Our customers are survey offices that map quarries, forest and pipelines. There's no runway out there, and multicopters run flat too soon. I want an unmanned survey aeroplane with a long wing that takes off and lands straight up and down and cruises like a normal aeroplane. We'd build it to order for single customers, about 60 a year. It carries 3 kg of camera or scanner looking down, bolted on with four M4 screws on an 80 mm square and fed with 12 V, and stays up for an hour with it. Aim for 17 kg ready to fly without the payload. With it, 25 kg is the legal ceiling. It runs at 44.4 V, from two of the 30 Ah six-cell packs our customers already charge (66 × 120 × 210 mm each), and those get swapped in the field without taking the airframe apart.

Span no more than 3.6 m, and nothing longer than 1.8 m once packed for the van. One person should rig it in twenty minutes with hand tools. It flies in dry weather from 0 to 35 °C, often after standing in the sun. Allow for 3 g in gusts and for touching down at 0.8 m/s on short grass. Someone standing beside it must be able to make every motor dead, even if the autopilot has hung.

Build cost should stay under €14,000, labour included, with the tooling paid back in the first year. We have what a light-airframe shop usually has: benches for laminating and foam cutting, welding, a press brake, lathes, mills, a router, a laser, sheet forming and a spray booth. Outside we can call on moulders, foundries, printing bureaus, tube makers and board houses.

---

**What an hour with 3 kg asks for**

I size for 22.5 kg at take-off, 221 N, because I doubt that the structure will reach 17 kg empty. Four cases govern:

- Hover: 221 N on the rotors.
- Gusts: 3 g on the wing, 663 N.
- One rotor at full thrust, an estimated 1.56 times its 55 N in hover or 86 N, while the other on its boom idles.
- Landing, taken as 5 g, with about 80% on the front legs.

The wing has 0.83 m². With a lift coefficient of 1.3 it stalls at √(2 × 221 / (1.225 × 0.83 × 1.3)) = 18 m/s, so I cruise at 22 m/s. At an assumed lift-to-drag ratio of 12, drag is 18 N.

**Going up, then going along**

| Choice | Taken | Alternative | Why it loses |
|---|---|---|---|
| Lift and cruise | Four fixed lift rotors and a tail pusher | Tilting rotors | Saves part of the 2 kg of lift drives carried idle in cruise, but each pivot must hold about 86 N, and a stuck one loses the aircraft |
| | | Standing on its tail | A 3.2 m wing faces the wind: 8 m/s pushes about 39 N sideways at take-off |
| Span | 3.23 m | 2.4 m | Induced drag rises from about 6 to 11 N, over a quarter of all drag |
| Skins | Formed ASA | Hand-laid laminate | Lighter, but 14 shells at about 3 h each are 42 h an aircraft, or 2,500 h a year |
| Third leg | Downward fin | Separate tail leg | Another piece and more drag; the fin is needed anyway |

The booms stand 442 mm from the centre. A 560 mm propeller then ends 162 mm out, clear of a fuselage 115 mm in half width. The front discs end 73 mm ahead of the leading edge and the rear ones 32 mm behind the trailing edge.

**A plastic wing on carbon tubes**

ASA can't carry the bending, so tubes do. The joiner, 27.9 × 24 mm, sees about 295 N × 0.655 m = 193 N·m at the root in a 3 g gust: 193,000 / 965 = 200 MPa. The outer spar, 16 × 14 mm, is the tighter place: 43,000 / 166 = 260 MPa where it leaves the main spar. A load test must prove both.

One rear rotor at full thrust twists the wing by 86 × 0.516 = 44 N·m. A 33 mm torque tube, wound at 45 degrees, takes this to an 8 mm root rib. It sets the section's thickness: 13.5% of the 318 mm root chord is 43 mm, while 10% would be 32 mm, less than the tube. The rib is 6061, because one corner reaches an estimated 45 MPa, about what plywood bears; 6061 yields near 275.

The skin grows far more than carbon. It is fast to the spars at the boom rib only; the wing ribs slide along the tubes, and the root rib lets the skin slide over its edge. At 30 K above building temperature the inner skin grows 314 × 0.00009 × 30 = 0.85 mm, into a 1 mm gap at the root. Stringers of the same ASA stiffen the 1 mm upper skin against buckling, which the load test must prove too.

**Booms and legs**

Each boom is a 25 mm square 6061 tube with a 1.5 mm wall. With both rotors at full thrust it sees 86 × 0.405 = 35 N·m at the front bolt and still 33 N·m at the lead holes, its weakest section: 33,000 / 606 = 54 MPa, or at most about 3 × 54 = 162 MPa at the holes' edges, against 275. Carbon would save about 290 g a pair, but the tube has 16 mm holes for the motor leads and bolts that clamp it, which aluminium takes without local reinforcement.

The legs are 7075 strip, 42 × 5 mm at the top. Each gets 0.8 × 22.5 × 9.81 × 5 / 2 = 441 N. With a lever of 0.13 m and 131 mm³ left between the bolt holes, that is about 440 MPa against a yield near 500. The notch at the holes and a landing on one leg first are still to be worked out.

**What each drive must give**

| Drive | Needs | Has |
|---|---|---|
| Lift rotor | Hover: 55 N × 9.6 m/s / 0.65 = 810 W; at about 4,900 rpm, 1.6 N·m. Full thrust: 1.6 × 1.56 = 2.5 N·m | 1.4 N·m continuous, 2.7 peak |
| Pusher | 18 × 22 / 0.6 = 660 W at 7,500 rpm = 0.84 N·m in cruise; about 1.6 N·m from standstill | 1.0 continuous, 1.8 peak |
| Aileron | At 30 m/s, full throw: about 0.25 × 551 Pa × 0.692 × 0.05² = 0.24 N·m | 0.5 continuous, 1.1 peak |

Elevators and rudder need less and use the same servo. It is 10 mm thick, because the tailplane is only 16 mm deep where it sits. All five motors turn their propellers directly. The pusher's own bearings take its thrust, and its cross bolts through the firewall into the tail saddle.

**Pieces and how they are made**

At 60 a year, forming tools pay and injection tools don't.

| Pieces | Material | Process and what it asks |
|---|---|---|
| Fuselage, wing, boom and tail shells | ASA | Formed in hollow tools: open halves, even walls of 1 to 1.5 mm |
| Frames, ribs, deck, hinge spars | Plywood, 3 and 4 mm | Laser: flat, with tabs and slots |
| Stringers | ASA | Laser |
| Hatches, fairings, tips, fin, saddles, servo frames | PA12 | Powder printing: no tools, bosses where needed |
| Root and boom ribs, motor mounts, heat sinks | 6061-T6 | Milled |
| Legs; gear bridge | 7075-T6; 5052-H32 | Laser and bend, with inside radii of 25 and 12 mm |
| Firewall, motor cross, payload plate | 6061-T6 | Laser |
| Ailerons, elevators, rudder | Cedar | Sawn from bevelled strip |
| Horns, propeller clamps | 6061-T6 | Turned |

Carbon tubes, motors, propellers, controllers, servos, latches, connectors and avionics are bought.

**Power, and making it dead**

Two 22.2 V, 30 Ah packs run in series with a 150 A fuse between them. Each has its own anti-spark plug, so it comes out singly. The arming button on the left side holds on transistors in the return of all five controllers. Out, or with its lead broken, it cuts their power without the autopilot.

Leads run inside: through floating connectors at the wing roots, keyed plugs into the boom tubes, and the tail cone. Two hoses join the pitot to its sensor.

**Building and opening it**

All frames but the nose one, the tray, the deck and most electronics are joined first, and the fuselage halves close over them. Each wing is built on its spars, then closed. Wings slide onto two joiners and lock with a thumb screw. Each boom takes a latch and two M5 bolts, and the tailplane two screws. Packs leave through the front hatch; the power board comes out through the belly door.

**Check against the brief**

- 3 kg payload, four M4 on 80 mm, 12 V at up to 3.5 A: met, with 3 × 9.81 × 5 / 4 = 37 N on each screw at 5 g. Looking down: met. With a closed belly door each payload would have to bring its own, so the door has a 110 mm square window under the payload plate. A 40 mm wide lens that ends 55 mm below the plate is 41 mm above the belly and sees 2 × atan((55 - 20) / 41) = 81°; a 24 mm lens on a full-frame camera takes 74°, clear of the legs. The window has no pane, so that it suits scanners too, and dust can get in at take-off.
- One hour: to be tested. 24 Ah usable, less 4 Ah for 3 minutes of hover, at about 18 A gives 67 minutes.
- 17 kg empty: missed. The pieces come to about 19 kg, and cables add 0.7 kg. That is the price of ASA skins with tubes and stringers. Will you take nearly 20 kg, or shall I work out what laminated skins would save for their 42 h an aircraft? It can't be the whole 2.7 kg, since all the ASA shells weigh only about 3 kg.
- 25 kg ceiling: not shown yet. The estimate of 22.7 kg, 1% more than I size for, lacks the copper bars and stop buttons named below; to be weighed with them.
- 44.4 V from two six-cell packs, swapped in the field: met.
- Span 3.6 m: met, 3.23 m.
- Packed length 1.8 m: met, 1.62 m for the fuselage with pitot and pusher.
- Rigging in twenty minutes with hand tools: to be tested.
- 0 to 35 °C after standing in the sun: to be tested. The root gap closes with the skin about 35 K above building temperature; if the sun heats it further, the gap must be wider.
- Dry weather: met. Hatches and scoop have no seals, so rain stays excluded.
- 3 g: to be tested.
- 0.8 m/s touchdown: to be tested. I estimate that the legs spring back from 1 m/s.
- Short grass: to be tested. The pusher clears the floor by 47 mm.
- Every motor dead by hand: missed. The button cuts all five, but it sits under the wing, in the 412 mm between the front and rear rotor discs, where a blade can catch an arm. A stop button in each wing tip, over 0.8 m outboard of the discs, must break the same lead, through two more contacts in each root connector, whose six signal contacts are taken, and its reach needs a trial.
- 60 a year: the processes suit it.
- €14,000 and tooling: not costed. Bought parts, labour hours and tools have to be added up before release.

Weak spots still open: hover exceeds the lift motors' continuous rating, so it is for take-off and landing only, and full thrust nears their peak. A heating run at 35 °C must show that they last, or they must be larger. The lift blades pass their booms by only 11 to 16 mm; how far they bend has to be worked out, and the motors raised if that is too little. The pusher's pitch gives 0.203 × 125 = 25 m/s, little above cruise; unless it is shown to give 18 N at 22 m/s, it needs more pitch.

One more can bring the aircraft down. The power board runs hot at peak current, which may last only seconds; it needs copper bars that outlast the 150 A fuse, proven in a heating test. Their section, and their way past the board's fuses, shunts and stop transistors, are still to be worked out.

The model that follows has neither these bars nor the stop buttons in the wing tips yet, and must not be released without them.

design.py (build123d, millimetres) builds the pieces and their assembly, and ends with product, the parts list, where each made piece names the folder of its shop programs. Its other words: bodies: what moves as one, the first standing still; joins: how the copies of a body hold; joints: a tree, each at 0 in the pose drawn; loops: pins that close a linkage; cables: drawn only; order: each copy with the way it comes from, and how far; show: about six seconds of the product at work; yearly: how many are made in a year; spec: the ratings, loads, sizes and flows of such a product; drives: what moves each axis; tools: tool points with their payload; balances: it walks, flies, swims or balances. Part 1 of 4:

FILE: design.py
"""Long-wing VTOL fixed-wing UAV: four lift rotors on two booms, a tail pusher and five servo-driven surfaces."""

import math
from bisect import bisect
from collections import namedtuple
from functools import cache
from itertools import accumulate

from build123d import *


# ================================================================== sizes
# The airframe is drawn from the root's leading edge: x toward the left wing, y aft, z up.
PITCH, DATUM_HEIGHT, INCIDENCE = 4, 428, 3
STANCE = Pos(0, 0, DATUM_HEIGHT) * Rot(-PITCH, 0, 0)
WING = Rot(-INCIDENCE, 0, 0)
SIDES = {"Left": 1, "Right": -1}
BOND = 0.15  # glue line
LEAD_IN = 0.4
SEAM = 0.09  # half the glue line between two shells
SLIDE = 0.15  # a side, where a rib slides on a spar
INSERTS = {3: (4, 6), 4: (5, 8)}  # heat-set inserts by their thread: outside diameter and length
CLINCH_HOLE = 5.4  # for a clinch nut M4
PLY, RIB_PLY = 4, 3

POD_WALL = 1.5
POD_ROOM = POD_WALL + BOND
ROOF = 1.5  # draft of top and belly toward the centre seam
# y, half width, top, chine, belly, fullness above and below the chine, inward lean of the side
POD = [(-447, 5, -106, -109, -112, 2.0, 2.0, 0),
       (-445, 16, -100, -108, -119, 2.0, 2.0, 0),
       (-440, 28, -94, -106, -128, 2.0, 2.0, 1),
       (-430, 43, -84, -103, -140, 1.9, 2.0, 2),
       (-410, 61, -68, -96, -155, 1.9, 2.1, 4),
       (-380, 77, -48, -85, -167, 1.8, 2.6, 7),
       (-335, 91, -26, -70, -173, 1.8, 3.3, 10),
       (-275, 101, -5, -55, -176, 1.8, 4.0, 12),
       (-200, 109, 12, -40, -176, 1.8, 4.4, 13),
       (-120, 113, 24, -27, -176, 1.9, 4.6, 14),
       (-40, 115, 33, -15, -176, 2.2, 4.6, 14),
       (40, 115, 38, -8, -176, 3.2, 4.6, 14),
       (130, 115, 36, -8, -175, 3.8, 4.6, 14),
       (230, 113, 24, -20, -173, 3.8, 4.4, 14),
       (320, 102, 7, -38, -169, 3.4, 4.0, 12),
       (400, 82, -10, -54, -164, 3.0, 3.6, 9),
       (520, 59, -30, -72, -157, 2.7, 3.0, 5),
       (660, 48, -44, -85, -150, 2.6, 2.7, 2),
       (820, 44, -47, -88, -144, 2.7, 2.5, 1),
       (930, 42, -45, -86, -137, 2.8, 2.4, 0),
       (1000, 38, -46, -84, -127, 2.5, 2.2, 0),
       (1044, 35, -48, -83, -118, 2.1, 2.1, 0)]
CONE_END = POD[-1][0]
PORT_D, PORT = 7, (30, -425, -128)  # cooling inlets in the nose
PORT_WAY = (0.5, -0.8, -0.33)
PITOT_Z, PITOT_TIP, PITOT_D, SLEEVE_D, SLEEVE_FRONT, SLEEVE_FLANGE = -62, -478, 4, 9, -432, 24
BUTTON_Y, BUTTON_Z, BUTTON_D = 198, -133, 12
SCOOP_PLAN = [(372, 17), (410, 20), (445, 27)]  # y and half width of the sunken inlet, as far as its lip
SCOOP_RAMP, SCOOP_LIP, SCOOP_END, SCOOP_WALL = 20, 8.5, (520, 20), 1.5
LIDAR_X, LIDAR_D = -25, 14

# ---- hatches: frame of the lower edge, length, whether the hinge is at the front, half widths of the rim's window
Hatch = namedtuple("Hatch", "frame length way window")
HATCHES = {"Front": Hatch(Pos(0, -328, -48) * Rot(11.5, 0, 0), 294, -1, (71, 90)),
           "Rear": Hatch(Pos(0, 135, 27) * Rot(-8, 0, 0), 160, 1, (72, 56))}
BELLY = Hatch(Pos(0, 275, -158) * Rot(180, 0, 0), 249, 1, (62, 62))  # door to the payload and the power board
SCOOP = Hatch(Pos(0, 358, -11) * Rot(-10, 0, 0), 176, 1, (52, 33))  # the inlet is a panel of its own
SCOOP_SCREWS, SCOOP_SINK = [(side * x, y) for x, y in ((30, 368), (27, 522)) for side in (-1, 1)], 2  # heads below the skin
HATCH_GAP, HATCH_SEAT, CORNER_R = 0.5, 0.1, 10.5
HATCH_SWINGS = {"Front": 188, "Rear": 185}  # until the hatch lies on the fuselage's back
RIM_WALL, RIM_LAP, RIM_LEDGE = 1.5, 9, 7
HINGE_WIDTH, HINGE_LEAF, HINGE_AXIS, HINGE_SCREW, HINGE_PAD = 28, 14, 4, (8, 9), 10
HINGE_BEAMS = {"Front": 100, "Rear": 45}  # half width of the arch under the hinge
KNOB_IN, BOLT_TRAVEL, BOLT_Z, BOLT_PLAY, LATCH_SEAT = 35, 7, -8, 0.4, -4
LATCH_SCREWS = [(x, y) for x in (-5.2, 5.2) for y in (8, 18)]
BELLY_SCREWS, BELLY_LEDGES = [(x, y) for x in (-20, 20) for y in (33, 262)], (19, 12)

# ---- glass tape, laid in epoxy behind the shells' seams, where no rim or block laps them
POD_TAPE, BOOM_TAPE, NOSE_TAPE = 25, 20, 25  # widths
# top (1) or belly (-1), from y, to y
POD_TAPES = {"Nose": (1, -386, -340), "Roof": (1, -28, 120), "Back": (1, 303, 350), "Cone": (1, 542, 896), "Chin": (-1, -432, -85), "Keel": (-1, 285, 896)}
BOOM_TAPES = {"front": (-385, -58), "rear": (320, 668)}
NOSE_TAPE_DEPTH = 9  # how far a leading edge's tape reaches aft

# ---- inner frame
FRAME_YS = {"Nose": -352, "Battery": -206, "Main": 12, "Rear": 312, "Cone": 560, "Tail": 860}
TRAY_Z, TRAY_HALF, TAB = -152, 72, 20
DECK_Z, SIDE_X, SIDE_TAB_Z, DECK_TAB_YS = -60, 88, -50, (70, 250)
LONGERON_X, LONGERON_Z, LONGERON_D = 24, -112, 8
SHELF_Y, SHELF_SIZE = 460, (60, 100, 3)
PACK, PACK_Y, STRAP_YS, STRAP = (66, 210, 120), -95, (-170, -100), (20, 1.2)
ISOLATOR, ISOLATOR_X, ISOLATOR_Z = (30, 14), 24, 0  # one connector for each pack
POLE_X, POLE_D, POLE_SLEEVES = 8, 7, (11, 10)  # the sleeves of plus and minus differ, which keys the plug
FUSE, FUSE_Z, FUSE_LEAD = (62, 26, 27), -133, 14  # the holder; height of its leads above its base
FUSE_EARS, FUSE_EAR, FUSE_HOLE, FUSE_SINK = [(-41, -9), (41, 9)], (8, 3), 3.4, 0.3  # the screws' heads lie below the frame's face
BOARD, BOARD_Y, BOARD_STANDOFF, BOARD_THICK = (166, 88), 62, 8, 2
BOARD_HOLES = [(x, y) for x in (-45.5, 45.5) for y in (-18, 38)]
# pairs of power pads on the board: x and y of the plus pad, x of the minus pad, hole
BOARD_PADS = {"Battery": (-8, -3, 8, 6.5), "Left": (-28, -38, -42, 4.4), "Right": (28, -38, 42, 4.4), "Pusher": (-16, -38, 16, 3.6)}
# x of each converter, whose outlet stands at the rear edge; places of the signal plugs
BOARD_CELLS = {"Reserve": -74.6, "Avionics": -58.2, "Left aileron": -32.8, "Left elevator": -16.4, "Rudder": 0,
               "Right elevator": 16.4, "Right aileron": 32.8, "Radio": 58.2, "Payload": 74.6}
BOARD_OUTLETS = {**{name: (x, 39.5) for name, x in BOARD_CELLS.items()}, "Sense": (-45.5, 26), "Pulses": (45.5, 22), "Stop": (-66, -22)}
PILOT, PILOT_Y, DAMPER = (46, 84, 20), 180, (10, 8)
RADIO, RADIO_Y, DIPOLE, DIPOLE_X, DIPOLE_Z = (70, 40, 14), 268, (10, 79, 1), -79, -70
GNSS, AIRSPEED, LIDAR, COMPASS = (50, 50, 12), (24, 18, 10), (32, 14, 20), (16, 10, 6)
GNSS_Y, GNSS_PITCH, GNSS_Z = 49, (88, 48), 15
PAYLOAD_Y, PAYLOAD_PLATE, PAYLOAD_POSTS, PAYLOAD_HOLES, PAYLOAD_DROP = 166, (116, 116, 3), 100, 80, 15
PAYLOAD_SOCKET, PAYLOAD_SOCKET_AT, PAYLOAD_SINK = (20, 10, 14), (36, 235), 8.96  # the countersink is for M4
PAYLOAD_WINDOW = 110  # square opening in the belly door, under the payload plate

GEAR_Y, GEAR_Z, GEAR_NOTCH, GEAR_SCREWS = -50, -177, (52, -163), (90, 26)
LEG_LEAN, LEG_THICK, LEG_BEND, LEG_WIDTHS, LEG_TOE = 27, 5, 25, (42, 22), 238
BRIDGE_HALF, BRIDGE_WIDTH, BRIDGE_THICK, BRIDGE_BEND, EAR = 79, 46, 8, 12, 40
CLAMP, LEG_START, CLAMP_SCREW, CLAMP_BOLTS = (30, 44, 4), 10, 20, (33, 12)  # along the ear from its corner
THUMB_SCREW = (16, 18, 20)  # head, height, length
FOOT_Z = -431.7

# ---- wing skin
SKIN = 1.0
WING_ROOM = SKIN + 2 * SEAM
ROOT_X, KINK_X, PANEL_END, ROOT_GAP = 128, 470, 1545, 1
THICK, CAMBER = 0.135, 0.04
WING_PLAN = [(ROOT_X, 0, 318), (KINK_X, 10, 306), (PANEL_END, 93, 190)]  # x, leading edge, chord
Wedge = namedtuple("Wedge", "chord half middle edge")  # the straight rear part of a section
AILERON_WEDGE, FLAP_WEDGE = Wedge(50, 7.5, 5.5, 1.1), Wedge(34, 5.2, 0, 1.1)
# x, leading edge, chord, height, roll of the section
WING_TIP = [(PANEL_END, 93, 190, 0, 0), (1562, 95, 187, 1, 8), (1579, 100, 182, 5, 24), (1593, 112, 170, 14, 42),
            (1603, 136, 147, 27, 56), (1609, 182, 103, 39, 62), (1611, 242, 45, 45, 64)]
SPIGOT = 12

# ---- wing structure: y, z, outside and inside diameter, from x, to x
Tube = namedtuple("Tube", "y z outer inner start end")
MAIN_SPAR, OUTER_SPAR = Tube(112, 10.5, 30, 28, ROOT_X, 838), Tube(112, 6, 16, 14, 436, 1350)
TORQUE_TUBE = MAIN_SPAR._replace(outer=33, inner=30.2, end=437)  # wound at 45 degrees: holds the boom against twisting
REAR_SPAR = Tube(235, 8.5, 14, 12, ROOT_X, 450)
MAIN_JOINER, REAR_JOINER = Tube(112, 10.5, 27.9, 24, -430, 430), Tube(235, 8.5, 11.9, 9, -430, 430)
JOINER_PLAY = 3  # at each end, to the spar's plug, so that a joiner never holds a wing off its root
SOCKET_FLOAT = 2  # the rear socket is so much wider fore and aft, so that the spars' spacing may differ from the sockets'
BUSH_LENGTH, BUSH_FLANGE, BUSH_FLAT, ROOT_RIB = 15, 3, 13, 8
RIB_XS = (200, 330, 580, 705, 844, 990, 1170, 1340)
# Stringers keep the upper skin from buckling. From x, to x, and their shares of the chord ahead of the hinge line
STRINGERS = {"Root": (148, 433, (0.2, 0.33, 0.5, 0.65, 0.8)), "Front": (472, 1000, (0.24,)), "Long": (472, 1531, (0.45, 0.63, 0.81))}
STRINGER, STRINGER_LAP = (2, 10), 4  # section; how deep it lies in a rib
FAIRING_FLARE, FAIRING_EDGE = (80, 3), (87.5, 98, 130)  # x and growth; x, y and radius of the arc that blunts its edge
FAIRING_BLEND = [(115, 8), (117.5, 3.5), (121.5, 0.8)]  # x, and how far the leading edge sweeps forward into the fuselage
PLUG, PLUG_Y, PLUG_Z = (44, 14), 185, 9
PLUG_FLOAT, PLUG_EARS, PLUG_EAR, PLUG_SEAT = 0.8, 53, 8, -6  # the socket floats on two bushes: play, their pitch, ears' width and seat
TONGUE, TONGUE_Y, TONGUE_Z, TONGUE_TIP, LOCK_X, LOCK_SEAT = (14, 6), 142, 20, 4.5, 119.5, 32
KNOB = (9, 8)  # head of the wing's and the tailplane's thumb screws
EYE, EYE_X, EYE_Y, EYE_TOP, EYE_FOOT, EYE_HOLE, EYE_SCREW = (20, 4), 122, 84, 55, 18, 6, 6
SINK_X, SINK_Y, SINK_Z, SINK, SINK_FINS, SINK_SCREWS = 265, 178, -12.5, (112, 84, 3), (70, 66, 6, 9), (100, 32)
ESC, ESC_EARS, ESC_PITCH = (68, 32, 15), 77, 34

# ---- boom
BOOM_X, BOOM_Z, BOOM_WALL = 442, -34, 1.0
ROTOR_YS = {"Front": -344, "Rear": 628}
# y, half width, top, parting, bottom, fullness above and below, lean
BOOM = [(-410, 5, -32, -34, -36, 2.0, 2.0, 0),
        (-407, 15, -28, -34, -40, 2.2, 2.2, 0),
        (-399, 27, -23, -34, -44, 2.6, 2.4, 0),
        (-381, 41, -19, -34, -47, 3.2, 2.6, 0),
        (-346, 48, -18, -34, -49, 3.6, 2.8, 0),
        (-312, 43, -17, -34, -50, 3.4, 2.8, 0),
        (-278, 30, -16, -34, -51, 3.1, 2.8, 0),
        (-240, 23, -16, -34, -52, 3.0, 2.8, 0),
        (-170, 22, -16, -34, -52, 3.0, 2.8, 0),
        (-100, 22, -16, -34, -53, 3.1, 2.8, 0),
        (-50, 22, -10, -34, -53, 3.8, 2.8, 0),
        (10, 22, 7, -34, -53, 4.5, 2.8, 0),
        (50, 22, 9, -34, -53, 4.5, 2.8, 0),
        (170, 22, -2, -34, -54, 4.4, 2.8, 0),
        (270, 22, -12, -34, -55, 4.0, 2.8, 0),
        (325, 22, -18, -34, -55, 3.5, 2.8, 0),
        (440, 22, -18, -34, -55, 3.4, 2.8, 0),
        (524, 23, -18, -34, -54, 3.4, 2.8, 0),
        (562, 30, -18, -34, -52, 3.4, 2.8, 0),
        (596, 43, -18, -34, -50, 3.5, 2.8, 0),
        (630, 48, -18, -34, -49, 3.6, 2.8, 0),
        (665, 41, -19, -34, -47, 3.2, 2.6, 0),
        (683, 27, -23, -34, -44, 2.6, 2.4, 0),
        (691, 15, -28, -34, -40, 2.2, 2.2, 0),
        (694, 5, -32, -34, -36, 2.0, 2.0, 0)]
SADDLE_YS, SADDLE_WALL, SADDLE_WEBS = (-57, 319), 1.5, ((99, 102), (295, 320))
BOOM_TUBE, BOOM_TUBE_WALL, TUBE_SHORT = 25, 1.5, 42
TUBE_TOP = BOOM_Z + BOOM_TUBE / 2
BOOM_BOLT_YS, BOLT_ACCESS, LEAD_HOLE = (61, 263), 11, 16
BOLT_SLEEVE = (10, 5.3, 25)  # leads each bolt through the tube, past the motor's leads
SADDLE_LIP = (8, 1.3)  # depth and wall of the lip that laps the lower shell
PHASE_PLUG = (15.8, 5, 8, 22)  # diameter; socket below and above the tube's top, plug's top
BOOM_RIB_THICK, BOOM_FOOT = 10, 22
FORMER_YS = {"Front": -200, "Rear": 480}
MOUNT_D, MOUNT_TOP, MOUNT_TONGUE, MOUNT_SCREW, MOUNT_HOLE = 62, -41, 30, 58, 16
MOUNT_RIM, MOUNT_SEAT, MOUNT_CHANNEL, MOUNT_BLEND, MOUNT_FILLET = 6.5, 57, 11, 16, 4  # the rim stays 1 below the bell
MOUNT_BOTTOM = BOOM_Z - BOOM_TUBE / 2 + BOOM_TUBE_WALL + 0.1
POD_TOP_HOLE, POD_BOTTOM_HOLE = 80, 57
KEEPER_Y, KEEPER, KEEPER_SCREWS = 27, (18, 22, 2), [(x, y) for x in (-5, 5) for y in (-3, 5)]
KEEPER_BLOCK, BOOM_RIB_NOSE, KEEPER_INSERT = (22, 48), 40, -1.6  # width and rear end of the block under the keeper
# The latch, from the keeper's seat: y and z of the lever's pivot, the bail's pivot and the bail's end
TOGGLE_PIVOT, BAIL_PIVOT, BAIL_END, BAIL_WIRE = (-29, 1.3), (-39, -1), (-9, 3.1), 2
TOGGLE_WIDTH, TOGGLE_TAIL, TOGGLE_FLOOR, TOGGLE_SWING, TOGGLE_SCREWS = 22, -72, -3, 155, (-40, -58)
TOGGLE_RECESS = (25, -84)  # width, and the front of its finger scoop

# ---- motors and propellers
Motor = namedtuple("Motor", "bell height boss base circle slots window vent")  # window: radius, width and length; vent: in the base
LIFT_MOTOR, PUSH_MOTOR = Motor(76, 34, 6, 56, 32, 24, (24.5, 17, 17), 0), Motor(52, 62, 12, 44, 30, 12, (19.4, 5.6, 16), 8.5)
HUB_D, HUB_HEIGHT, BOSS_D, PROP_CIRCLE, PROP_PILOT, PROP_CLAMP = 32, 10, 28, 20, 6, 2.5
# radius, chord, thickness, blade angle
LIFT_BLADE = [(10, 18, 5, 4), (40, 31, 5.5, 15), (90, 50, 5, 18), (150, 46, 3.8, 12), (220, 33, 2.6, 8), (262, 21, 1.7, 7), (280, 7, 0.9, 7)]
PUSH_BLADE = [(10, 18, 5, 4), (40, 24, 6, 24), (80, 36, 5, 22), (130, 38, 3.8, 14), (180, 29, 2.6, 10), (208, 19, 1.7, 9), (220, 7, 0.9, 8.5)]
BLADE_ANGLES = {"Left front": 103, "Left rear": 100, "Right front": 85, "Right rear": 80, "Pusher": 33}
PUSH_Z, FIREWALL, FIREWALL_HOLE, CROSS_CIRCLE, SPINNER_D = -83, 3, 44, 59, 72
FIREWALL_LOBES, SPINNER_VENTS = (19, 20), (23.5, 10, 8)  # ways for the cooling air: radius, diameter, number
SLEEVE_WALL, LONGERON_END = 1.4, 928  # the tail saddle lines the cone and takes the longerons

# ---- tail
TAIL_Z, TAIL_SKIN, TAIL_THICK, TAIL_END = -46, 1.0, 0.13, 512
TAIL_ROOM = TAIL_SKIN + BOND
TAIL = Pos(0, 0, TAIL_Z)
TAIL_PLAN = [(0, 908, 140), (TAIL_END, 924, 96)]
TAIL_TIP = [(TAIL_END, 924, 96, 0, 0), (520, 927, 92, 0, 0), (527, 935, 83, 0, 0), (531, 952, 64, 0, 0)]
TAIL_SPAR, TAIL_RIB_X = Tube(976, 0, 8, 6, -335, 335), 330
TAIL_NOTCH = (907, -57.5)
TAIL_SCREWS = {"Front": (928, -35, -54.5, 25), "Rear": (1022, -41, -51, 16)}  # y, seat, insert, length
TAIL_LEAD_Y, TAIL_LEAD_D, TAIL_PLUG, TAIL_PLUG_Z, FIN_LEAD_D = 953, 12, (8, 5.5, 7), -9.3, 12
# The fin is drawn lying down: its x runs up from the floor, its y aft
FIN = STANCE.inverse() * Location(Plane(origin=(0, 0, 0), x_dir=(0, 0, 1), z_dir=(-1, 0, 0)))
SHOE, FIN_WALL, FIN_SWEEP = 3, 1.3, 8.6
# height, leading edge, chord, thickness
FIN_PLAN = [(SHOE, 910, 90, 12), (60, 902, 107, 15), (120, 892, 126, 19), (165, 879, 146, 22), (195, 860, 169, 25), (218, 830, 202, 31), (250, 770, 267, 52)]
FIN_SPAR = Tube(-20, 0, 8, 6, -98, 160)  # along the rudder's hinge line

# ---- control surfaces: section, length, stations of the hinges and the horn, servo ahead of and below the hinge line
Surface = namedtuple("Surface", "wedge length hinges horn reach drop throw rod screw")
AILERON = Surface(AILERON_WEDGE, 692, (30, 241, 451, 662), 222, 102, -6.1, 20, 95, 16)
ELEVATOR = Surface(FLAP_WEDGE, 462, (25, 231, 437), 142, 66, -1.8, 25, 60, 12)
RUDDER = Surface(FLAP_WEDGE, 174, (14, 160), 34, 66, -4.2, 25, 60, 12)
AILERON_X, ELEVATOR_X, RUDDER_TOP = 850, 46, (995, 195)
NOSE_GAP, NOSE_BEVEL, END_GAP, SHROUD = 2, (2.2, 2.6), 1, 0.5
PIN_SHANK, PIN_LENGTH = 3, 12
HORN_Y, HORN_D, HORN_FLANGE, HORN_BALL, HORN_LENGTH, HORN_TAP = 11, 6, 14, 11, 14, 8
COUNTERSINK, HORN_SINK = 6.72, 2.2  # for M3; how far above its screw the horn's countersink runs out
SERVO, SERVO_NOSE, SERVO_FACE, SERVO_ARM, SERVO_LEAD = (35, 30, 10), 7, 2, 17, 10.5
SERVO_LUGS, LUG_WIDTH, LUG_Z = [(41, 1), (41, 15), (-2, 19.5)], 5.5, (-1, 1)
SERVO_WAY = 11  # lets the lead's plug through
COVER_X, COVER_Y, COVER_THICK, ARM_SLOT = (-13, 47), (-10, 26), 1, (5.5, 18)
COVER_SCREWS = [(x, y) for x in (-9, 43) for y in (-6, 22)]
BALL_D, BALL_OUT, LINK_SHANK, PUSHROD_D = 4.8, 4.5, 16, 2.5

DOWN, UP = (Align.CENTER, Align.CENTER, Align.MAX), (Align.CENTER, Align.CENTER, Align.MIN)
CUT, KEEP = Mode.SUBTRACT, Mode.INTERSECT
FLIP = Rot(180, 0, 0)


# ================================================================== lofted bodies
def quadrant(y, half, chine, edge, fullness, lean, roof, draft):
    """A quarter of a section, from the centre plane to the chine."""
    high, way = abs(edge - chine), math.copysign(1, edge - chine)
    lean, fall = lean + high * math.tan(math.radians(draft)), min(half * math.tan(math.radians(roof)), high / 3)
    turns = [k * math.pi / 400 for k in range(201)]
    shares = [(max(math.sin(t), 0) ** (2 / fullness), max(math.cos(t), 0) ** (2 / fullness) * (k < 200)) for k, t in enumerate(turns)]
    fine = [Vector((half - lean * up) * out, y, chine + way * (high - fall * out) * up) for out, up in shares]
    run = [0, *accumulate((b - a).length for a, b in zip(fine, fine[1:]))]
    spots = [(bisect(run, s := run[-1] * k / 7) - 1, s) for k in range(1, 7)]
    points = [fine[0], *(fine[i] + (fine[i + 1] - fine[i]) * ((s - run[i]) / (run[i + 1] - run[i])) for i, s in spots), fine[-1]]
    ways = [Vector(half - lean, 0, -way * fall), Vector(lean, 0, -way * (high - fall))]
    return Edge.make_spline(points, [w.normalized() * run[-1] / 7 for w in ways], parameters=list(range(8)), scale=False)


def even(rows, count):
    """Rows at even steps, on curves that pass through the given ones without overshoot."""
    steps = [math.hypot(b[0] - a[0], 4 * max(abs(b[i] - a[i]) for i in (1, 2, 4))) for a, b in zip(rows, rows[1:])]
    rates = [[(v - u) / h for u, v in zip(a, b)] for a, b, h in zip(rows, rows[1:], steps)]
    slopes = [rates[0], *([2 * p * q / (p + q) if p * q > 0 else 0 for p, q in zip(a, b)] for a, b in zip(rates, rates[1:])), rates[-1]]
    out = []
    for i in range(count):
        s, k = i * sum(steps) / (count - 1), 0
        while k < len(steps) - 1 and s > steps[k]:
            s, k = s - steps[k], k + 1
        t, h = s / steps[k], steps[k]
        out.append([(1 + 2 * t) * (1 - t) ** 2 * a + t * (1 - t) ** 2 * h * p + t * t * (3 - 2 * t) * b + t * t * (t - 1) * h * q
                    for a, b, p, q in zip(rows[k], rows[k + 1], slopes[k], slopes[k + 1])])
    return out


def row_at(rows, x):
    """The row at x, on straight lines between the given ones and past their ends."""
    a, b = next(((a, b) for a, b in zip(rows, rows[1:]) if x <= b[0]), rows[-2:])
    return [u + (v - u) * (x - a[0]) / (b[0] - a[0]) for u, v in zip(a, b)]


def fuller(fullness, half, high, wall):
    """The fullness that keeps a wall even round the corner of a quarter section."""
    if min(half, high) < 8:
        return fullness
    share = 2 ** (-1 / fullness)
    return -1 / math.log2(share + wall * (share * (half + high) - math.hypot(half, high)) / (2 * half * high))


def inset(rows, wall, count, open_end):
    """The rows of the room that lies one wall inside the given rows."""
    fine, curves = even(rows, 10 * count), {}
    for i, way in ((1, 1), (2, 1), (4, -1)):
        normals = [Vector(-way * (b[i] - a[i]), way * (b[0] - a[0])).normalized() for a, b in zip([fine[0], *fine], [*fine[1:], fine[-1]])]
        curves[i] = [(r[0] - wall * n.X, r[i] - wall * n.Y) for r, n in zip(fine, normals)]
    first, last = rows[0][0] + wall, rows[-1][0] + (1 if open_end else -wall)
    ys = [first + (r[0] - rows[0][0]) * (last - first) / (rows[-1][0] - rows[0][0]) for r in even(rows, count)]
    return [[row_at(curves[i], y)[1] if i in curves else v for i, v in enumerate(row_at(fine, y))] for y in ys]


def hull(rows, wall, count, roof=0, draft=0, open_end=False):
    """A smooth body along y through rows; with a wall, the room inside it."""
    wires = []
    for y, half, top, chine, bottom, above, below, lean in inset(rows, wall, count, open_end) if wall else even(rows, count):
        if min(half, top - chine, chine - bottom) > 0.8:
            above, below = fuller(above, half, top - chine, wall), fuller(below, half - lean, chine - bottom, wall)
            left = [quadrant(y, half, chine, top, above, 0, roof, draft), quadrant(y, half, chine, bottom, below, lean, roof, draft)]
            wires.append(Wire([*left, *(e.mirror(Plane.YZ) for e in left[::-1])]))
    return Solid.make_loft(wires)


@cache
def pod(wall=0):
    return hull(POD, wall, 48, roof=ROOF, open_end=True)


@cache
def boom(wall=0):
    return hull(BOOM, wall, 56, draft=3)


FOIL_SHARES = (0, 0.01, 0.04, 0.1, 0.2, 0.35, 0.52, 0.74, 1)


def foil_side(lead, chord, thick, camber, wedge, way, wall=0, seam=0):
    """One side of a four-digit aerofoil: its curve to the hinge line, that curve's end, and the end of the straight wedge."""
    front, heights = chord - wedge.chord, []
    for share in FOIL_SHARES:
        s = share * front / chord
        depth = 5 * thick * (0.2969 * s**0.5 - 0.126 * s - 0.3516 * s**2 + 0.2843 * s**3 - 0.1015 * s**4)
        line = camber * (s * (0.8 - s) / 0.16 if s < 0.4 else (0.2 + s * (0.8 - s)) / 0.36)
        heights.append((line + way * depth) * chord)
    miss = wedge.middle + way * wedge.half - heights[-1]
    points = [Vector(0, lead + share * front, z + miss * share**3 if share else way * seam) for share, z in zip(FOIL_SHARES, heights)]
    edge, steps = Vector(0, lead + chord, way * wedge.edge), [math.sqrt(share) for share in FOIL_SHARES]
    slope = (edge - points[-1]).normalized()
    spline = lambda p: Edge.make_spline(p, [Vector(0, 0.05, way) * abs(p[1].Z) / steps[1], slope * 2 * front], parameters=steps, scale=False)
    if wall:
        curve = spline(points)
        normals = [Vector(0, -1, 0), *(Vector(way, 0, 0).cross(curve.tangent_at(p)) for p in points[1:])]
        points, edge = [p - n * wall for p, n in zip(points, normals)], edge - Vector(0, 0, way * wall)
    return spline(points), points[-1], edge


def foil(x, lead, chord, thick, camber, wedge, wall=0, height=0, roll=0):
    """A closed aerofoil section across x; with a wall, the room inside it, which stops short of the trailing edge."""
    (top, a, b), (bottom, d, c) = (foil_side(lead, chord, thick, camber, wedge, way, wall) for way in (1, -1))
    if wall > 0:
        reach = min(0.7, 0.8 * (a.Z - d.Z) / (a.Z - d.Z - b.Z + c.Z))
        b, c = a + (b - a) * reach, d + (c - d) * reach
    return Wire([top, Edge.make_line(a, b), Edge.make_line(b, c), Edge.make_line(c, d), bottom]).moved(Pos(x, 0, height) * Rot(0, -roll, 0))


def skin_section(x, lead, chord, thick, camber, wedge, way, wall):
    """The section of an upper (way 1) or lower (way -1) skin."""
    (outer, a, b), (inner, d, c) = (foil_side(lead, chord, thick, camber, wedge, way, w, SEAM) for w in (0, wall))
    lines = [Edge.make_line(p, q) for p, q in ((a, b), (b, c), (c, d))]
    return Wire([outer, *lines, inner, Edge.make_line(inner @ 0, outer @ 0)]).moved(Pos(x, 0, 0))


def wing_foil(x, wall=0):
    return foil(*row_at(WING_PLAN, x), THICK, CAMBER, AILERON_WEDGE, wall)


def tail_foil(x, wall=0):
    return foil(x, *row_at(TAIL_PLAN, abs(x))[1:], TAIL_THICK, 0, FLAP_WEDGE, wall)


@cache
def wing(wall=0, past=0):
    return Solid.make_loft([wing_foil(x, wall) for x in (ROOT_X - past, KINK_X, PANEL_END + past)], ruled=True)


@cache
def tailplane(wall=0, past=0):
    return Solid.make_loft([tail_foil(x, wall) for x in (-TAIL_END - past, 0, TAIL_END + past)], ruled=True)


def tip(rows, thick, camber, wedge, wall=0):
    """A tip through rows whose sections shrink and roll upward."""
    shares = [row[2] / rows[0][2] for row in rows]
    wedges = [Wedge(wedge.chord * k, max(wedge.half * k**1.3, 1.4), wedge.middle * k * k, wedge.edge) for k in shares]
    return Solid.make_loft([foil(x, lead, chord, thick * k**0.3, camber * k, w, wall, height, roll)
                            for (x, lead, chord, height, roll), k, w in zip(rows, shares, wedges)])


@cache
def fin(wall=0):
    """With a wall, the room inside it, which keeps further from the swept leading edge."""
    return Solid.make_loft([foil(x, lead + 2 * wall, chord - 2 * wall, depth / chord, 0, FLAP_WEDGE, wall) for x, lead, chord, depth in FIN_PLAN]).moved(FIN)


# ================================================================== small helpers
def slab(x0, x1, y0, y1, z0, z1):
    """A block between limits."""
    return Solid.make_box(abs(x1 - x0), abs(y1 - y0), abs(z1 - z0), Plane((min(x0, x1), min(y0, y1), min(z0, z1))))


def rod(at, d, low, high):
    """A cylinder on the z axis of a place."""
    return Solid.make_cylinder(d / 2, high - low, Plane((0, 0, low))).moved(at)


def facing(point, way):
    """A place whose z axis points the given way."""
    return Location(Plane(origin=point, z_dir=way))


def along(tube):
    """The axis of a spanwise tube, as the z axis of a place."""
    return Pos(0, tube.y, tube.z) * Rot(0, 90, 0)


def across_y(y):
    """The plane of a frame: its x and y are the airframe's x and z."""
    return Plane(origin=(0, y, 0), x_dir=(1, 0, 0), z_dir=(0, -1, 0))


def slice_of(solid, plane):
    """A body's section, in the plane's own coordinates."""
    return plane.to_local_coords(Face.make_rect(3000, 3000, plane).intersect(solid).faces()[0])


def handed(at, side, even_in="x"):
    """The place on the given side for a piece that stands at this one on the left, and is symmetric in one of its axes."""
    if side > 0:
        return at
    plane, flip = Plane(at), lambda v: Vector(-v.X, v.Y, v.Z)
    turn = {"x": Rot(0, 0, 0), "y": Rot(0, 0, 180), "z": Rot(0, 180, 0)}[even_in]
    return Location(Plane(origin=flip(plane.origin), x_dir=-flip(plane.x_dir), z_dir=flip(plane.z_dir))) * turn


def both(*places, even_in="x"):
    return [handed(at, side, even_in) for side in SIDES.values() for at in places]


def grid(across, lengthwise):
    return [Pos(i * across / 2, k * lengthwise / 2) for i in (-1, 1) for k in (-1, 1)]


def ring(d):
    """Four places on a bolt circle, on the diagonals."""
    return [Rot(0, 0, 45 + 90 * k) * Pos(d / 2, 0) for k in range(4)]


def insert_hole(at, thread, depth):
    """The hole for a heat-set insert, with its lead-in, down the z axis of a place."""
    r = INSERTS[thread][0] / 2
    return Solid.revolve(Face(Wire.make_polygon([(0, 0, 3), (r + LEAD_IN, 0, 3), (r + LEAD_IN, 0, 0), (r, 0, -LEAD_IN), (r, 0, -depth), (0, 0, -depth)])), 360, Axis.Z).moved(at)


def socket_outline(tube, grow=0):
    """The section of a joiner's socket: x runs aft."""
    with BuildSketch() as outline:
        if tube is REAR_SPAR:
            SlotOverall(tube.outer + SOCKET_FLOAT + 2 * grow, tube.outer + 2 * grow)
        else:
            Circle(tube.outer / 2 + grow)
    return outline.sketch


def socket_room(tube, grow, start, end):
    """A socket's outside, grown, in the wing's frame."""
    return upright(socket_outline(tube, grow), start, end).moved(along(tube) * Rot(0, 0, 90))


def mirrored(part):
    with BuildPart() as other:
        add(part.mirror(Plane.YZ))
    return other.part


# ================================================================== places on the skin
POD_LINES = even(POD, 500)


def pod_height(x, y, way=1):
    """The height of the top (way 1) or belly (way -1) skin."""
    _, half, top, chine, bottom, above, below, lean = row_at(POD_LINES, y)
    high, fullness, lean = (top - chine, above, 0) if way > 0 else (chine - bottom, below, lean)
    up = 1
    for _ in range(8):
        out = abs(x) / (half - lean * up)
        up = (1 - out**fullness) ** (1 / fullness)
    return chine + way * (high - half * math.tan(math.radians(ROOF)) * out) * up


def on_pod(x, y, way=1):
    """A place on the top or belly skin, with its z axis pointing out."""
    slope = lambda dx, dy: (pod_height(x + dx, y + dy, way) - pod_height(x - dx, y - dy, way)) / 2
    normal = Vector(-slope(1, 0), -slope(0, 1), 1) * way
    return Location(Plane(origin=(x, y, pod_height(x, y, way)), x_dir=(1, 0, slope(1, 0)), z_dir=normal))


def on_side(y, z):
    """A place on the left side below the chine, with its z axis pointing out."""
    def half_at(z):
        _, half, _, chine, bottom, _, fullness, lean = row_at(POD_LINES, y)
        out = 1
        for _ in range(8):
            up = (chine - z) / (chine - bottom - half * math.tan(math.radians(ROOF)) * out)
            out = (1 - up**fullness) ** (1 / fullness)
        return (half - lean * up) * out
    return facing((half_at(z), y, z), (1, 0, (half_at(z - 1) - half_at(z + 1)) / 2))


def seated(at, x, y, lift=0.2):
    """A place at x, y of a frame on the crown, lowered onto the skin."""
    point = (at * Pos(x, y)).position
    return at * Pos(x, y, pod_height(point.X, point.Y) - point.Z + lift)


def on_wing(x, y):
    """A place on the wing's upper skin, in the airframe."""
    curve = foil_side(*row_at(WING_PLAN, x)[1:], THICK, CAMBER, AILERON_WEDGE, 1)[0]
    point = min((curve @ (k / 400) for k in range(200)), key=lambda p: abs(p.Y - y))
    return WING * Location(Plane(origin=point + Vector(x, 0, 0), x_dir=(1, 0, 0), z_dir=Vector(1, 0, 0).cross(curve.tangent_at(point))))


@cache
def stringer_ends(name, share):
    """The ends of a stringer's upper edge, one glue line under the skin."""
    ends = []
    for x in STRINGERS[name][:2]:
        _, lead, chord = row_at(WING_PLAN, x)
        curve, y = foil_side(lead, chord, THICK, CAMBER, AILERON_WEDGE, 1, WING_ROOM)[0], lead + share * (chord - AILERON_WEDGE.chord)
        heights = [(p.Y, p.Z) for p in curve.positions([k / 100 for k in range(5, 101)])]
        ends.append(Vector(x, y, min(row_at(heights, y + k * STRINGER[0] / 2)[1] for k in (-1, 1))))
    return ends


def stringer_seat(name, share):
    """In the wing's frame: x along the stringer's upper edge, z up."""
    start, end = stringer_ends(name, share)
    return Location(Plane(origin=start, x_dir=end - start, z_dir=(end - start).cross(Vector(0, 0, 1).cross(end - start))))


def stringer_slots(x, depth):
    """What the stringers that pass a station take out of a rib or frame."""
    half = STRINGER[0] / 2 + BOND
    return [slab(0, end - start + 1, -half, half, -depth - BOND, 5).moved(stringer_seat(name, share))
            for name, (start, end, shares) in STRINGERS.items() for share in shares if start < x < end]


def hatch_end(hatch, end):
    """Where the crown crosses one end of a hatch."""
    local = lambda y: (hatch.frame.inverse() * Pos(0, y, pod_height(0, y))).position.Y
    y = (hatch.frame * Pos(0, end)).position.Y
    for _ in range(6):
        y += end - local(y)
    return y


def hinge_seat(hatch):
    """On the crown at the hinge, with y toward the hatch's free edge."""
    return on_pod(0, hatch_end(hatch, 0 if hatch.way > 0 else hatch.length)) * Rot(0, 0, 90 - 90 * hatch.way)


def latch_seat(hatch):
    edge = hatch_end(hatch, hatch.length if hatch.way > 0 else 0)
    run = KNOB_IN * abs(Plane(on_pod(0, edge - hatch.way * KNOB_IN / 2)).y_dir.Y)
    return on_pod(0, edge - hatch.way * run) * Rot(0, 0, 90 - 90 * hatch.way)


def hinge_screws(hatch, leaf):
    """The screws of the fixed (leaf -1) or moving (leaf 1) leaf."""
    return [hinge_seat(hatch) * Pos(side * HINGE_SCREW[0], leaf * HINGE_SCREW[1], 1.05) for side in (-1, 1)]


def hinge_line(plan, x, wedge):
    """A surface's hinge line: x along it outboard, y aft."""
    edge = lambda x: sum(row_at(plan, x)[1:])
    return Pos(x, edge(x) - wedge.chord, wedge.middle) * Rot(0, 0, math.degrees(math.atan((edge(x + 100) - edge(x)) / 100)))


AILERON_LINE, ELEVATOR_LINE = hinge_line(WING_PLAN, AILERON_X, AILERON_WEDGE), hinge_line(TAIL_PLAN, ELEVATOR_X, FLAP_WEDGE)
RUDDER_LINE = STANCE.inverse() * Pos(0, *RUDDER_TOP) * Rot(-FIN_SWEEP, 0, 0) * Rot(0, 90, 0)
PITOT_SEAT = Pos(0, FRAME_YS["Nose"] + PLY, PITOT_Z) * Rot(90, 0, 0)
BUTTON = on_side(BUTTON_Y, BUTTON_Z)
KEEPER_SEAT = on_wing(BOOM_X, KEEPER_Y) * Pos(0, 0, 0.1)
TOGGLE_SEAT = Pos(-BOOM_X, 0, 0) * KEEPER_SEAT
KEEPER_HOLES = [KEEPER_SEAT * Pos(x, y) for x, y in KEEPER_SCREWS]
PUSHER = Pos(0, CONE_END, PUSH_Z) * Rot(-90, 0, 0)
FIREWALL_SEATS = [PUSHER * at * Pos(0, 0, -FIREWALL) for at in ring(CROSS_CIRCLE)]
FUSE_SEAT = Pos(0, FRAME_YS["Main"] + PLY, FUSE_Z) * Rot(-90, 0, 0)  # behind the main frame, above the belly door
FUSE_SCREWS = [FUSE_SEAT * Pos(x, y, -PLY) * FLIP for x, y in FUSE_EARS]
BOARD_SEAT = Pos(0, BOARD_Y, DECK_Z - BOARD_STANDOFF) * Rot(0, 180, 0)  # under the deck, its parts toward the belly door
BOARD_POSTS = [BOARD_SEAT * Pos(x, y) for x, y in BOARD_HOLES]
GNSS_SCREWS = [on_pod(at.position.X, GNSS_Y + at.position.Y) for at in grid(*GNSS_PITCH)]
DOOR_SCREWS = [on_pod(x, y, -1) for x, y in BELLY_SCREWS]
SCOOP_SEATS = [on_pod(x, y) * Pos(0, 0, -SCOOP_SINK) for x, y in SCOOP_SCREWS]
LIDAR_Y = FRAME_YS["Rear"] - 10
FIN_LEAD = RUDDER_LINE * Pos(0, SERVO_LEAD - RUDDER.reach, 0) * Rot(0, -90, 0)
# the outer face of the left ear, from its corner: x down the leg, z outward
EAR_FACE = Pos(BRIDGE_HALF, GEAR_Y, GEAR_Z) * Rot(0, 90 - LEG_LEAN, 0)
SINK_SEAT = Pos(SINK_X, SINK_Y, SINK_Z)
SINK_HOLES = [Pos(i * SINK_SCREWS[0] / 2, k * SINK_SCREWS[1]) for i in (-1, 1) for k in (-1, 0, 1)]
SOCKET_BUSHES = [Pos(PLUG_SEAT, k * PLUG_EARS / 2) * Rot(0, 90, 0) for k in (-1, 1)]  # from the root connector's mating face
GEAR_SEATS = [Pos(0, GEAR_Y, GEAR_Z) * at * FLIP for at in grid(*GEAR_SCREWS)]
SHELF_Z = LONGERON_Z + LONGERON_D / 2


def droop(surface):
    """The surface's own middle plane, on its hinge line."""
    return Rot(-math.degrees(math.atan(surface.wedge.middle / surface.wedge.chord)), 0, 0)


def half_depth(surface, y):
    wedge = surface.wedge
    return wedge.half - (wedge.half - wedge.edge) * y / wedge.chord


def horn_seat(surface):
    """On the surface's lower face, with z up into it."""
    slope = math.degrees(math.atan(half_depth(surface, 0) - half_depth(surface, 1)))
    return Pos(surface.horn, HORN_Y, -half_depth(surface, HORN_Y)) * Rot(slope, 0, 0)


def horn_screw(surface):
    return horn_seat(surface) * Pos(0, 0, 2 * half_depth(surface, HORN_Y) - 0.9)


def servo_seat(surface):
    """The servo's output axis, in the frame of the hinge line."""
    return Pos(surface.horn, -surface.reach, surface.drop)


# ================================================================== fuselage
def hatch_outline(hatch, grow=0, deeper=0):
    """A hatch's opening seen from the side, on the centre plane."""
    with BuildSketch(Plane(hatch.frame * Rot(0, 90, 90))) as outline:
        with Locations((hatch.length / 2, -deeper)):
            RectangleRounded(hatch.length + 2 * grow, 80, CORNER_R + min(grow, 0), align=(Align.CENTER, Align.MIN))
    return outline.sketch


def gear_outline(grow=0):
    return hatch_outline(Hatch(Pos(0, GEAR_Y + GEAR_NOTCH[0] / 2, GEAR_NOTCH[1]) * FLIP, GEAR_NOTCH[0], 1, None), grow, grow)


def tail_notch_outline(grow=0):
    return hatch_outline(Hatch(Pos(0, *TAIL_NOTCH), CONE_END - TAIL_NOTCH[0] + 30, 1, None), grow, grow)


def sideways(outline):
    """An outline carried through the fuselage from side to side."""
    return Solid.extrude(outline.face().moved(Pos(-150, 0, 0)), (300, 0, 0))


def side_openings():
    """Where the spar sockets and the wing's leads pass the fuselage's side."""
    with BuildSketch(Plane(WING * Rot(0, 90, 90))) as outline:
        for tube in (MAIN_SPAR, REAR_SPAR):
            with Locations((tube.y, tube.z)):
                add(socket_outline(tube, BOND))
        with Locations((PLUG_Y, PLUG_Z)):
            SlotOverall(PLUG[0] - 4, PLUG[1] - 2)
    return outline.sketch


def fin_holes():
    """Where the fin's spar and the rudder's lead pass the belly: place, diameter, and reach to each side of the place."""
    return [(RUDDER_LINE * Pos(-38, FIN_SPAR.y) * Rot(0, 90, 0), FIN_SPAR.outer + 2 * BOND, 14), (FIN_LEAD * Pos(0, 0, 36) * FLIP, FIN_LEAD_D, 14)]


def shell_holes(side):
    """The drilled holes of one half: place, diameter, and reach to each side of the place."""
    holes = [(facing((side * PORT[0], *PORT[1:]), (side * PORT_WAY[0], *PORT_WAY[1:])), PORT_D, 9),
             (facing((0, -402, PITOT_Z), (0, -1, 0)), SLEEVE_D + 0.2, 16), *fin_holes()]
    screws = [*GNSS_SCREWS, *(at for hatch in HATCHES.values() for at in hinge_screws(hatch, -1))]
    holes += [(at, 2.5, 5) for at in screws if at.position.X * side > 0]
    return holes + [(BUTTON, BUTTON_D + 0.2, 6) if side > 0 else (on_pod(LIDAR_X, LIDAR_Y, -1), LIDAR_D, 8)]


def fuselage_half(side):
    with BuildPart() as shell:
        add(pod() & slab(side * SEAM, side * 150, -500, 1100, -200, 60))
        add(pod(POD_WALL), mode=CUT)
        add([sideways(hatch_outline(hatch)) for hatch in (*HATCHES.values(), BELLY, SCOOP)], mode=CUT)
        add([sideways(gear_outline()), sideways(tail_notch_outline())], mode=CUT)
        extrude(side_openings(), amount=150, both=True, mode=CUT)
        add([rod(at, d, -reach, reach) for at, d, reach in shell_holes(side)], mode=CUT)
    return shell.part


def make_left_fuselage_shell():
    return fuselage_half(1)


def make_right_fuselage_shell():
    return fuselage_half(-1)

def make_pod_tape(name):
    way, start, end = POD_TAPES[name]
    with BuildPart() as tape:
        add(pod(POD_WALL) & slab(-POD_TAPE / 2, POD_TAPE / 2, start, end, LONGERON_Z, LONGERON_Z + way * 200))
        add(pod(POD_ROOM), mode=CUT)
    return tape.part


def cover_of(hatch, pads):
    """The piece of skin that fills an opening, thickened by pads."""
    zone = sideways(hatch_outline(hatch, -HATCH_GAP, -HATCH_SEAT))
    return (pod() & zone) - pod(POD_WALL).cut(*pads) if pads else (pod() & zone) - pod(POD_WALL)


def top_hatch(hatch):
    hinge, latch = hinge_seat(hatch), latch_seat(hatch)
    half = hatch.window[hatch.way < 0] - 6  # the arch behind the hinge spans the rim's window
    arch = slab(-half, half, 3, 16, -34, 2).moved(hinge) - pod(POD_ROOM).moved(Pos(0, 0, -5))
    edge = hatch.length * (hatch.way > 0)
    rib = slab(-52, 52, edge - hatch.way * (RIM_LEDGE + 2), edge - hatch.way * 45, 2, 60).moved(hatch.frame) - pod(POD_ROOM).moved(Pos(0, 0, -3))
    with BuildPart() as cover:
        add(cover_of(hatch, [arch, rib, slab(-14, 14, 3.5, 15.5, -HINGE_PAD, 2).moved(hinge), slab(-10, 10, -16, 24, LATCH_SEAT, 2).moved(latch)]))
        add(slab(-8.5, 8.5, -14.5, KNOB_IN - RIM_LEDGE, LATCH_SEAT - 5, LATCH_SEAT).moved(latch), mode=CUT)
        add([rod(at, 1.8, -HINGE_PAD - 2, 1) for at in hinge_screws(hatch, 1)], mode=CUT)
        add([rod(latch * Pos(x, y), 2.8, -6, 2) for x, y in LATCH_SCREWS], mode=CUT)
        with BuildSketch(Plane(latch)):
            with Locations((0, -BOLT_TRAVEL / 2)):
                SlotCenterToCenter(BOLT_TRAVEL, 4.4, rotation=90)
        extrude(amount=8, both=True, mode=CUT)
    return cover.part


def make_front_hatch():
    return top_hatch(HATCHES["Front"])


def make_rear_hatch():
    return top_hatch(HATCHES["Rear"])


def make_belly_hatch():
    with BuildPart() as cover:
        half = PAYLOAD_WINDOW / 2 + 2  # a lip stiffens the window's edge
        add(cover_of(BELLY, [slab(-half, half, PAYLOAD_Y - half, PAYLOAD_Y + half, -190, -165)]))
        add([rod(at, 3.2, -4, 2) for at in DOOR_SCREWS], mode=CUT)
        with BuildSketch(Plane.XY.offset(-190)):
            with Locations((0, PAYLOAD_Y)):
                RectangleRounded(PAYLOAD_WINDOW, PAYLOAD_WINDOW, 8)
        extrude(amount=40, mode=CUT)
    return cover.part


def rim_of(hatch, pads, ledges):
    # A doubler inside an opening's edge, whose ledge carries the hatch
    (start, end), (near, far) = (ledges[0], hatch.length - ledges[1]), hatch.window
    with BuildSketch(Plane(hatch.frame)) as window:
        Polygon((-near, start), (near, start), (far, end), (-far, end), align=None)
        fillet(window.vertices(), 10)
    zone = pod(POD_ROOM) & sideways(hatch_outline(hatch, RIM_LAP, RIM_LAP / 2))
    band = zone.cut(pod(POD_ROOM + RIM_WALL)).cut(Solid.extrude(window.sketch.face().moved(Pos(Plane(hatch.frame).z_dir * -20)), Plane(hatch.frame).z_dir * 120))
    return band, [pod(POD_ROOM + 0.3) & pad for pad in pads]


def top_rim(name):
    hatch, half = HATCHES[name], HINGE_BEAMS[name]
    hinge, latch = hinge_seat(hatch), latch_seat(hatch)
    arch = slab(-half, half, -16, -1, -34, 2).moved(hinge) - pod(POD_ROOM).moved(Pos(0, 0, POD_ROOM - HINGE_PAD))
    pads = [arch, slab(-12, 12, KNOB_IN - RIM_LEDGE, KNOB_IN + 8, BOLT_Z + 2 + BOLT_PLAY, 2).moved(latch)]
    band, pads = rim_of(hatch, pads, (-0.5, RIM_LEDGE - 1)[:: hatch.way])
    with BuildPart() as rim:
        add(band)
        add(pads)
        add([rod(at, 1.8, -HINGE_PAD - 2, 1) for at in hinge_screws(hatch, -1)], mode=CUT)
    return rim.part


def make_front_hatch_rim():
    return top_rim("Front")


def make_rear_hatch_rim():
    return top_rim("Rear")


def make_belly_hatch_rim():
    band, bosses = rim_of(BELLY, [rod(at, 8, -11, 0) for at in DOOR_SCREWS], BELLY_LEDGES)
    with BuildPart() as rim:
        add(band)
        add(bosses)
        add([rod(at, 2.3, -12, 1) for at in DOOR_SCREWS], mode=CUT)
    return rim.part


def frame_blank(name):
    """The plane of a frame's front face, and the outline that both its faces fit."""
    y = FRAME_YS[name]
    outlines = [slice_of(pod(POD_ROOM), across_y(y + step)) for step in (0, PLY)]
    return across_y(y), min(outlines, key=lambda face: face.area)


def frame(name, windows, slots=(), holes=()):
    # A frame with windows (half width, low, high), slots (x, z, wide, high) for tabs and holes (x, z, d)
    plane, outline = frame_blank(name)
    with BuildPart() as plate:
        with BuildSketch(plane):
            add(outline)
            for half, low, high in windows:
                with Locations((0, (low + high) / 2)):
                    RectangleRounded(2 * half, high - low, 8, mode=CUT)
            for x, z, wide, high in slots:
                with Locations((x, z)):
                    Rectangle(wide + BOND, high + BOND, mode=CUT)
            for x, z, d in holes:
                with Locations((x, z)):
                    Circle(d / 2 + SEAM, mode=CUT)
        extrude(amount=-PLY)
    return plate.part


TRAY_SLOT = (0, TRAY_Z + PLY / 2, 3 * TAB, PLY)
SIDE_SLOTS = [(side * (SIDE_X + PLY / 2), SIDE_TAB_Z, PLY, TAB) for side in (-1, 1)]
LONGERON_HOLES = [(side * LONGERON_X, LONGERON_Z, LONGERON_D) for side in (-1, 1)]


def make_nose_frame():
    return frame("Nose", [(50, -150, -105)], holes=[(0, PITOT_Z, SLEEVE_D), (-45, -82, 22), (45, -82, 22)])


def make_battery_frame():
    return frame("Battery", [(TRAY_HALF + 2, TRAY_Z + 10, 0), (130, -45, 60)], [TRAY_SLOT])


def make_main_frame():
    sill, sockets = FUSE_Z + FUSE[1] / 2 + 6, [(side * ISOLATOR_X, ISOLATOR_Z, *ISOLATOR) for side in (-1, 1)]
    with BuildPart() as plate:
        add(frame("Main", [(72, -50, -16), (70, sill, -66)], [TRAY_SLOT, *SIDE_SLOTS, *sockets], [(-62, 6, 24), (62, 6, 24)]))
        with Locations(*FUSE_SCREWS):
            CounterSinkHole(FUSE_HOLE / 2, COUNTERSINK / 2 + FUSE_SINK, PLY, counter_sink_angle=90)
    return plate.part


def make_rear_frame():
    return frame("Rear", [(68, -100, -12)], SIDE_SLOTS, [*LONGERON_HOLES, (-56, -130, 28), (56, -130, 28), (12, -142, 26)])


def make_cone_frame():
    return frame("Cone", [(34, -100, -50)], holes=[*LONGERON_HOLES, (0, -130, 26)])


def make_tail_frame():
    return frame("Tail", [(27, -102, -58)], holes=[*LONGERON_HOLES, (0, -122, 20)])


def make_side_plate():
    # Carries the spar sockets and the deck between the main and rear frames
    front, back = FRAME_YS["Main"] + PLY, FRAME_YS["Rear"]
    with BuildPart() as plate:
        with BuildSketch(Plane.YZ):
            Polygon((front, -72), (back, -72), (back, -24), (250, 5), (222, 8), (212, -14), (158, -14), (140, 14), (122, 23), (100, 24), (front, 12), align=None)
            with Locations(((front + back) / 2, SIDE_TAB_Z)):
                Rectangle(back - front + 2 * PLY, TAB)
            with Locations(*[(y, DECK_Z + PLY / 2) for y in DECK_TAB_YS]):
                Rectangle(2 * TAB + BOND, PLY + BOND, mode=CUT)
            for tube in (MAIN_SPAR, REAR_SPAR):
                with Locations(tuple((WING * along(tube)).position)[1:]):
                    add(socket_outline(tube, SEAM), rotation=-INCIDENCE, mode=CUT)
            with Locations((58, -22)):
                Circle(20, mode=CUT)
            with Locations((185, -35)):
                SlotOverall(130, 18, mode=CUT)
        extrude(amount=PLY / 2, both=True)
    return plate.part


def make_battery_tray():
    front, back = FRAME_YS["Battery"] + PLY, FRAME_YS["Main"]
    with BuildPart() as tray:
        with BuildSketch():
            with Locations((0, (front + back) / 2)):
                Rectangle(2 * TRAY_HALF, back - front)
                Rectangle(3 * TAB, back - front + 2 * PLY)
            with Locations(*[(side * (PACK[0] + 5.5), y) for side in (-1, 1) for y in STRAP_YS]):
                Rectangle(10, STRAP[0] + 1, mode=CUT)
            with Locations(*[(side * 33, y) for side in (-1, 1) for y in (-172, -135, -98, -4)]):
                SlotOverall(44, 18, mode=CUT)
        extrude(amount=PLY)
    return tray.part


def make_avionics_deck():
    front, back = FRAME_YS["Main"] + PLY, FRAME_YS["Rear"]
    with BuildPart() as deck:
        with BuildSketch():
            with Locations((0, (front + back) / 2)):
                Rectangle(2 * SIDE_X, back - front)
            with Locations(*[(0, y) for y in DECK_TAB_YS]):
                Rectangle(2 * (SIDE_X + PLY), 2 * TAB)
            with Locations((0, front)):
                RectangleRounded(98, 30, 6, mode=CUT)  # motors' leads
            with Locations((0, BOARD_Y + 6)):
                RectangleRounded(64, 44, 10, mode=CUT)  # battery's leads
            with Locations(*[tuple(at.position)[:2] for at in BOARD_POSTS]):
                Circle(1.7, mode=CUT)
            with Locations(PAYLOAD_SOCKET_AT):
                Rectangle(PAYLOAD_SOCKET[0] + BOND, PAYLOAD_SOCKET[1] + BOND, mode=CUT)
            with Locations((0, PAYLOAD_Y)), Locations(*grid(PAYLOAD_POSTS, PAYLOAD_POSTS)):
                Circle(2.25, mode=CUT)
            with Locations(*[(side * 66, y) for side in (-1, 1) for y in (PAYLOAD_Y, RADIO_Y)]):
                SlotOverall(64, 24, rotation=90, mode=CUT)
        extrude(amount=PLY)
    return deck.part


def make_controller_shelf():
    with BuildPart() as shelf:
        with BuildSketch():
            RectangleRounded(*SHELF_SIZE[:2], 5)
            SlotOverall(50, 18, rotation=90, mode=CUT)
            with GridLocations(0, ESC_EARS, 1, 2):
                Circle(1.5, mode=CUT)  # M3
        extrude(amount=SHELF_SIZE[2])
    return shelf.part


def make_payload_plate():
    # Four clinch nuts M4 on an 80 square take the payload, and the plate's own screws lie flush
    with BuildPart() as plate:
        with BuildSketch():
            RectangleRounded(*PAYLOAD_PLATE[:2], 8)
            Circle(38, mode=CUT)
            with Locations(*grid(PAYLOAD_HOLES, PAYLOAD_HOLES)):
                Circle(CLINCH_HOLE / 2, mode=CUT)
        extrude(amount=PAYLOAD_PLATE[2])
        with Locations(*[at * FLIP for at in grid(PAYLOAD_POSTS, PAYLOAD_POSTS)]):
            CounterSinkHole(2.25, PAYLOAD_SINK / 2, 5, counter_sink_angle=90)
    return plate.part


def make_power_board():
    with BuildPart() as board:
        with BuildSketch():
            Rectangle(*BOARD)
            with Locations(*BOARD_HOLES):
                Circle(1.6, mode=CUT)
            for plus, y, minus, d in BOARD_PADS.values():
                with Locations((plus, y), (minus, y)):
                    Circle(d / 2, mode=CUT)  # for the soldered leads
        extrude(amount=BOARD_THICK)
    return board.part


def make_antenna_carrier():
    # Hangs the satellite antenna under the top skin
    with BuildPart() as carrier:
        add([rod(at, 7, -30, -POD_ROOM) for at in GNSS_SCREWS])
        split(bisect_by=Plane.XY.offset(GNSS_Z - 1))
        with BuildSketch(Plane.XY.offset(GNSS_Z)):
            with Locations((0, GNSS_Y)):
                RectangleRounded(GNSS_PITCH[0] + 8, GNSS_PITCH[1] + 10, 5)
        extrude(amount=-2)
        add([rod(at, 1.8, -9, 0) for at in GNSS_SCREWS], mode=CUT)
    return carrier.part


def make_pitot_sleeve():
    length = FRAME_YS["Nose"] + PLY - SLEEVE_FRONT
    flange = (pod(POD_ROOM) & rod(PITOT_SEAT, SLEEVE_FLANGE, 10, length)) - pod(POD_ROOM + RIM_WALL)  # bonded under the skin
    with BuildPart() as sleeve:
        with BuildSketch(Plane.XZ):
            bore, outside = PITOT_D / 2 + BOND, SLEEVE_D / 2
            Polygon((bore, 0), (outside - LEAD_IN, 0), (outside, LEAD_IN), (outside, length - 18), (bore + 1, length), (bore, length), align=None)
        revolve(axis=Axis.Z)
        add(flange.moved(PITOT_SEAT.inverse()))
        Hole(bore)
    return sleeve.part


def scoop_ramp(wall):
    """The sunken inlet ahead of the lip, grown by a wall."""
    start = SCOOP_PLAN[0][0]
    side = [(half + wall, y) for y, half in [(start - 4 * wall - 1, SCOOP_PLAN[0][1]), *SCOOP_PLAN[1:]]]
    outline = Face(Wire.make_polygon([*side, *((-x, y) for x, y in side[::-1])]))
    return through(outline) & slab(-40, 40, -20, 100, -wall, 40).moved(Pos(0, start, pod_height(0, start)) * Rot(-SCOOP_RAMP, 0, 0))


def scoop_hood(wall):
    """The low hood that runs from the lip into the cone, shrunk by a wall."""
    (lip, half), sections = SCOOP_PLAN[-1], []
    for y, wide, high in ((lip - wall, half + 2, SCOOP_LIP), (*SCOOP_END, -1)):
        with BuildSketch(across_y(y)) as section:
            with Locations((0, pod_height(0, y) + high - wall)):
                RectangleRounded(2 * (wide - wall), 24, 8 - wall, align=(Align.CENTER, Align.MAX))
        sections.append(section.face().moved(Location(across_y(y))).outer_wire())
    return Solid.make_loft(sections, ruled=True)


def make_air_scoop():
    """A flush panel over the pusher's controller, whose inlet leads air past it and out through the firewall."""
    with BuildPart() as scoop:
        add(cover_of(SCOOP, [rod(at, 8, -2, 3) for at in SCOOP_SEATS]))
        add(scoop_hood(0) - pod(POD_WALL - 0.3))
        add(pod(0.5) & scoop_ramp(SCOOP_WALL))
        add(scoop_ramp(0), mode=CUT)
        add(scoop_hood(SCOOP_WALL) & slab(-40, 40, SCOOP_PLAN[-1][0], SCOOP_END[0] - 15, -80, 20), mode=CUT)
        with Locations(*[at * Pos(0, 0, 2 * SCOOP_SINK) for at in SCOOP_SEATS]):
            CounterBoreHole(1.25, 2.4, 2 * SCOOP_SINK, 8)
    return scoop.part


def make_air_scoop_rim():
    band, bosses = rim_of(SCOOP, [rod(at, 12, -10.5, 2) for at in SCOOP_SEATS], (8, 20))
    with BuildPart() as rim:
        add(band)
        add(bosses)
        add([rod(at, 8.8, -2.05, 3) for at in SCOOP_SEATS], mode=CUT)
        add([rod(at, 1.8, -12, 0) for at in SCOOP_SEATS], mode=CUT)
    return rim.part


def fairing_section(x, ahead):
    """The root's section at x, flared toward the fuselage, with its leading edge drawn ahead."""
    (_, lead, chord), (foot, flare) = WING_PLAN[0], FAIRING_FLARE
    share, growth = chord / (chord + ahead), flare * (ROOT_X - ROOT_GAP - x) / (ROOT_X - ROOT_GAP - foot)
    return foil(x, lead - ahead, chord + ahead, THICK * share, CAMBER * share, AILERON_WEDGE, -growth)
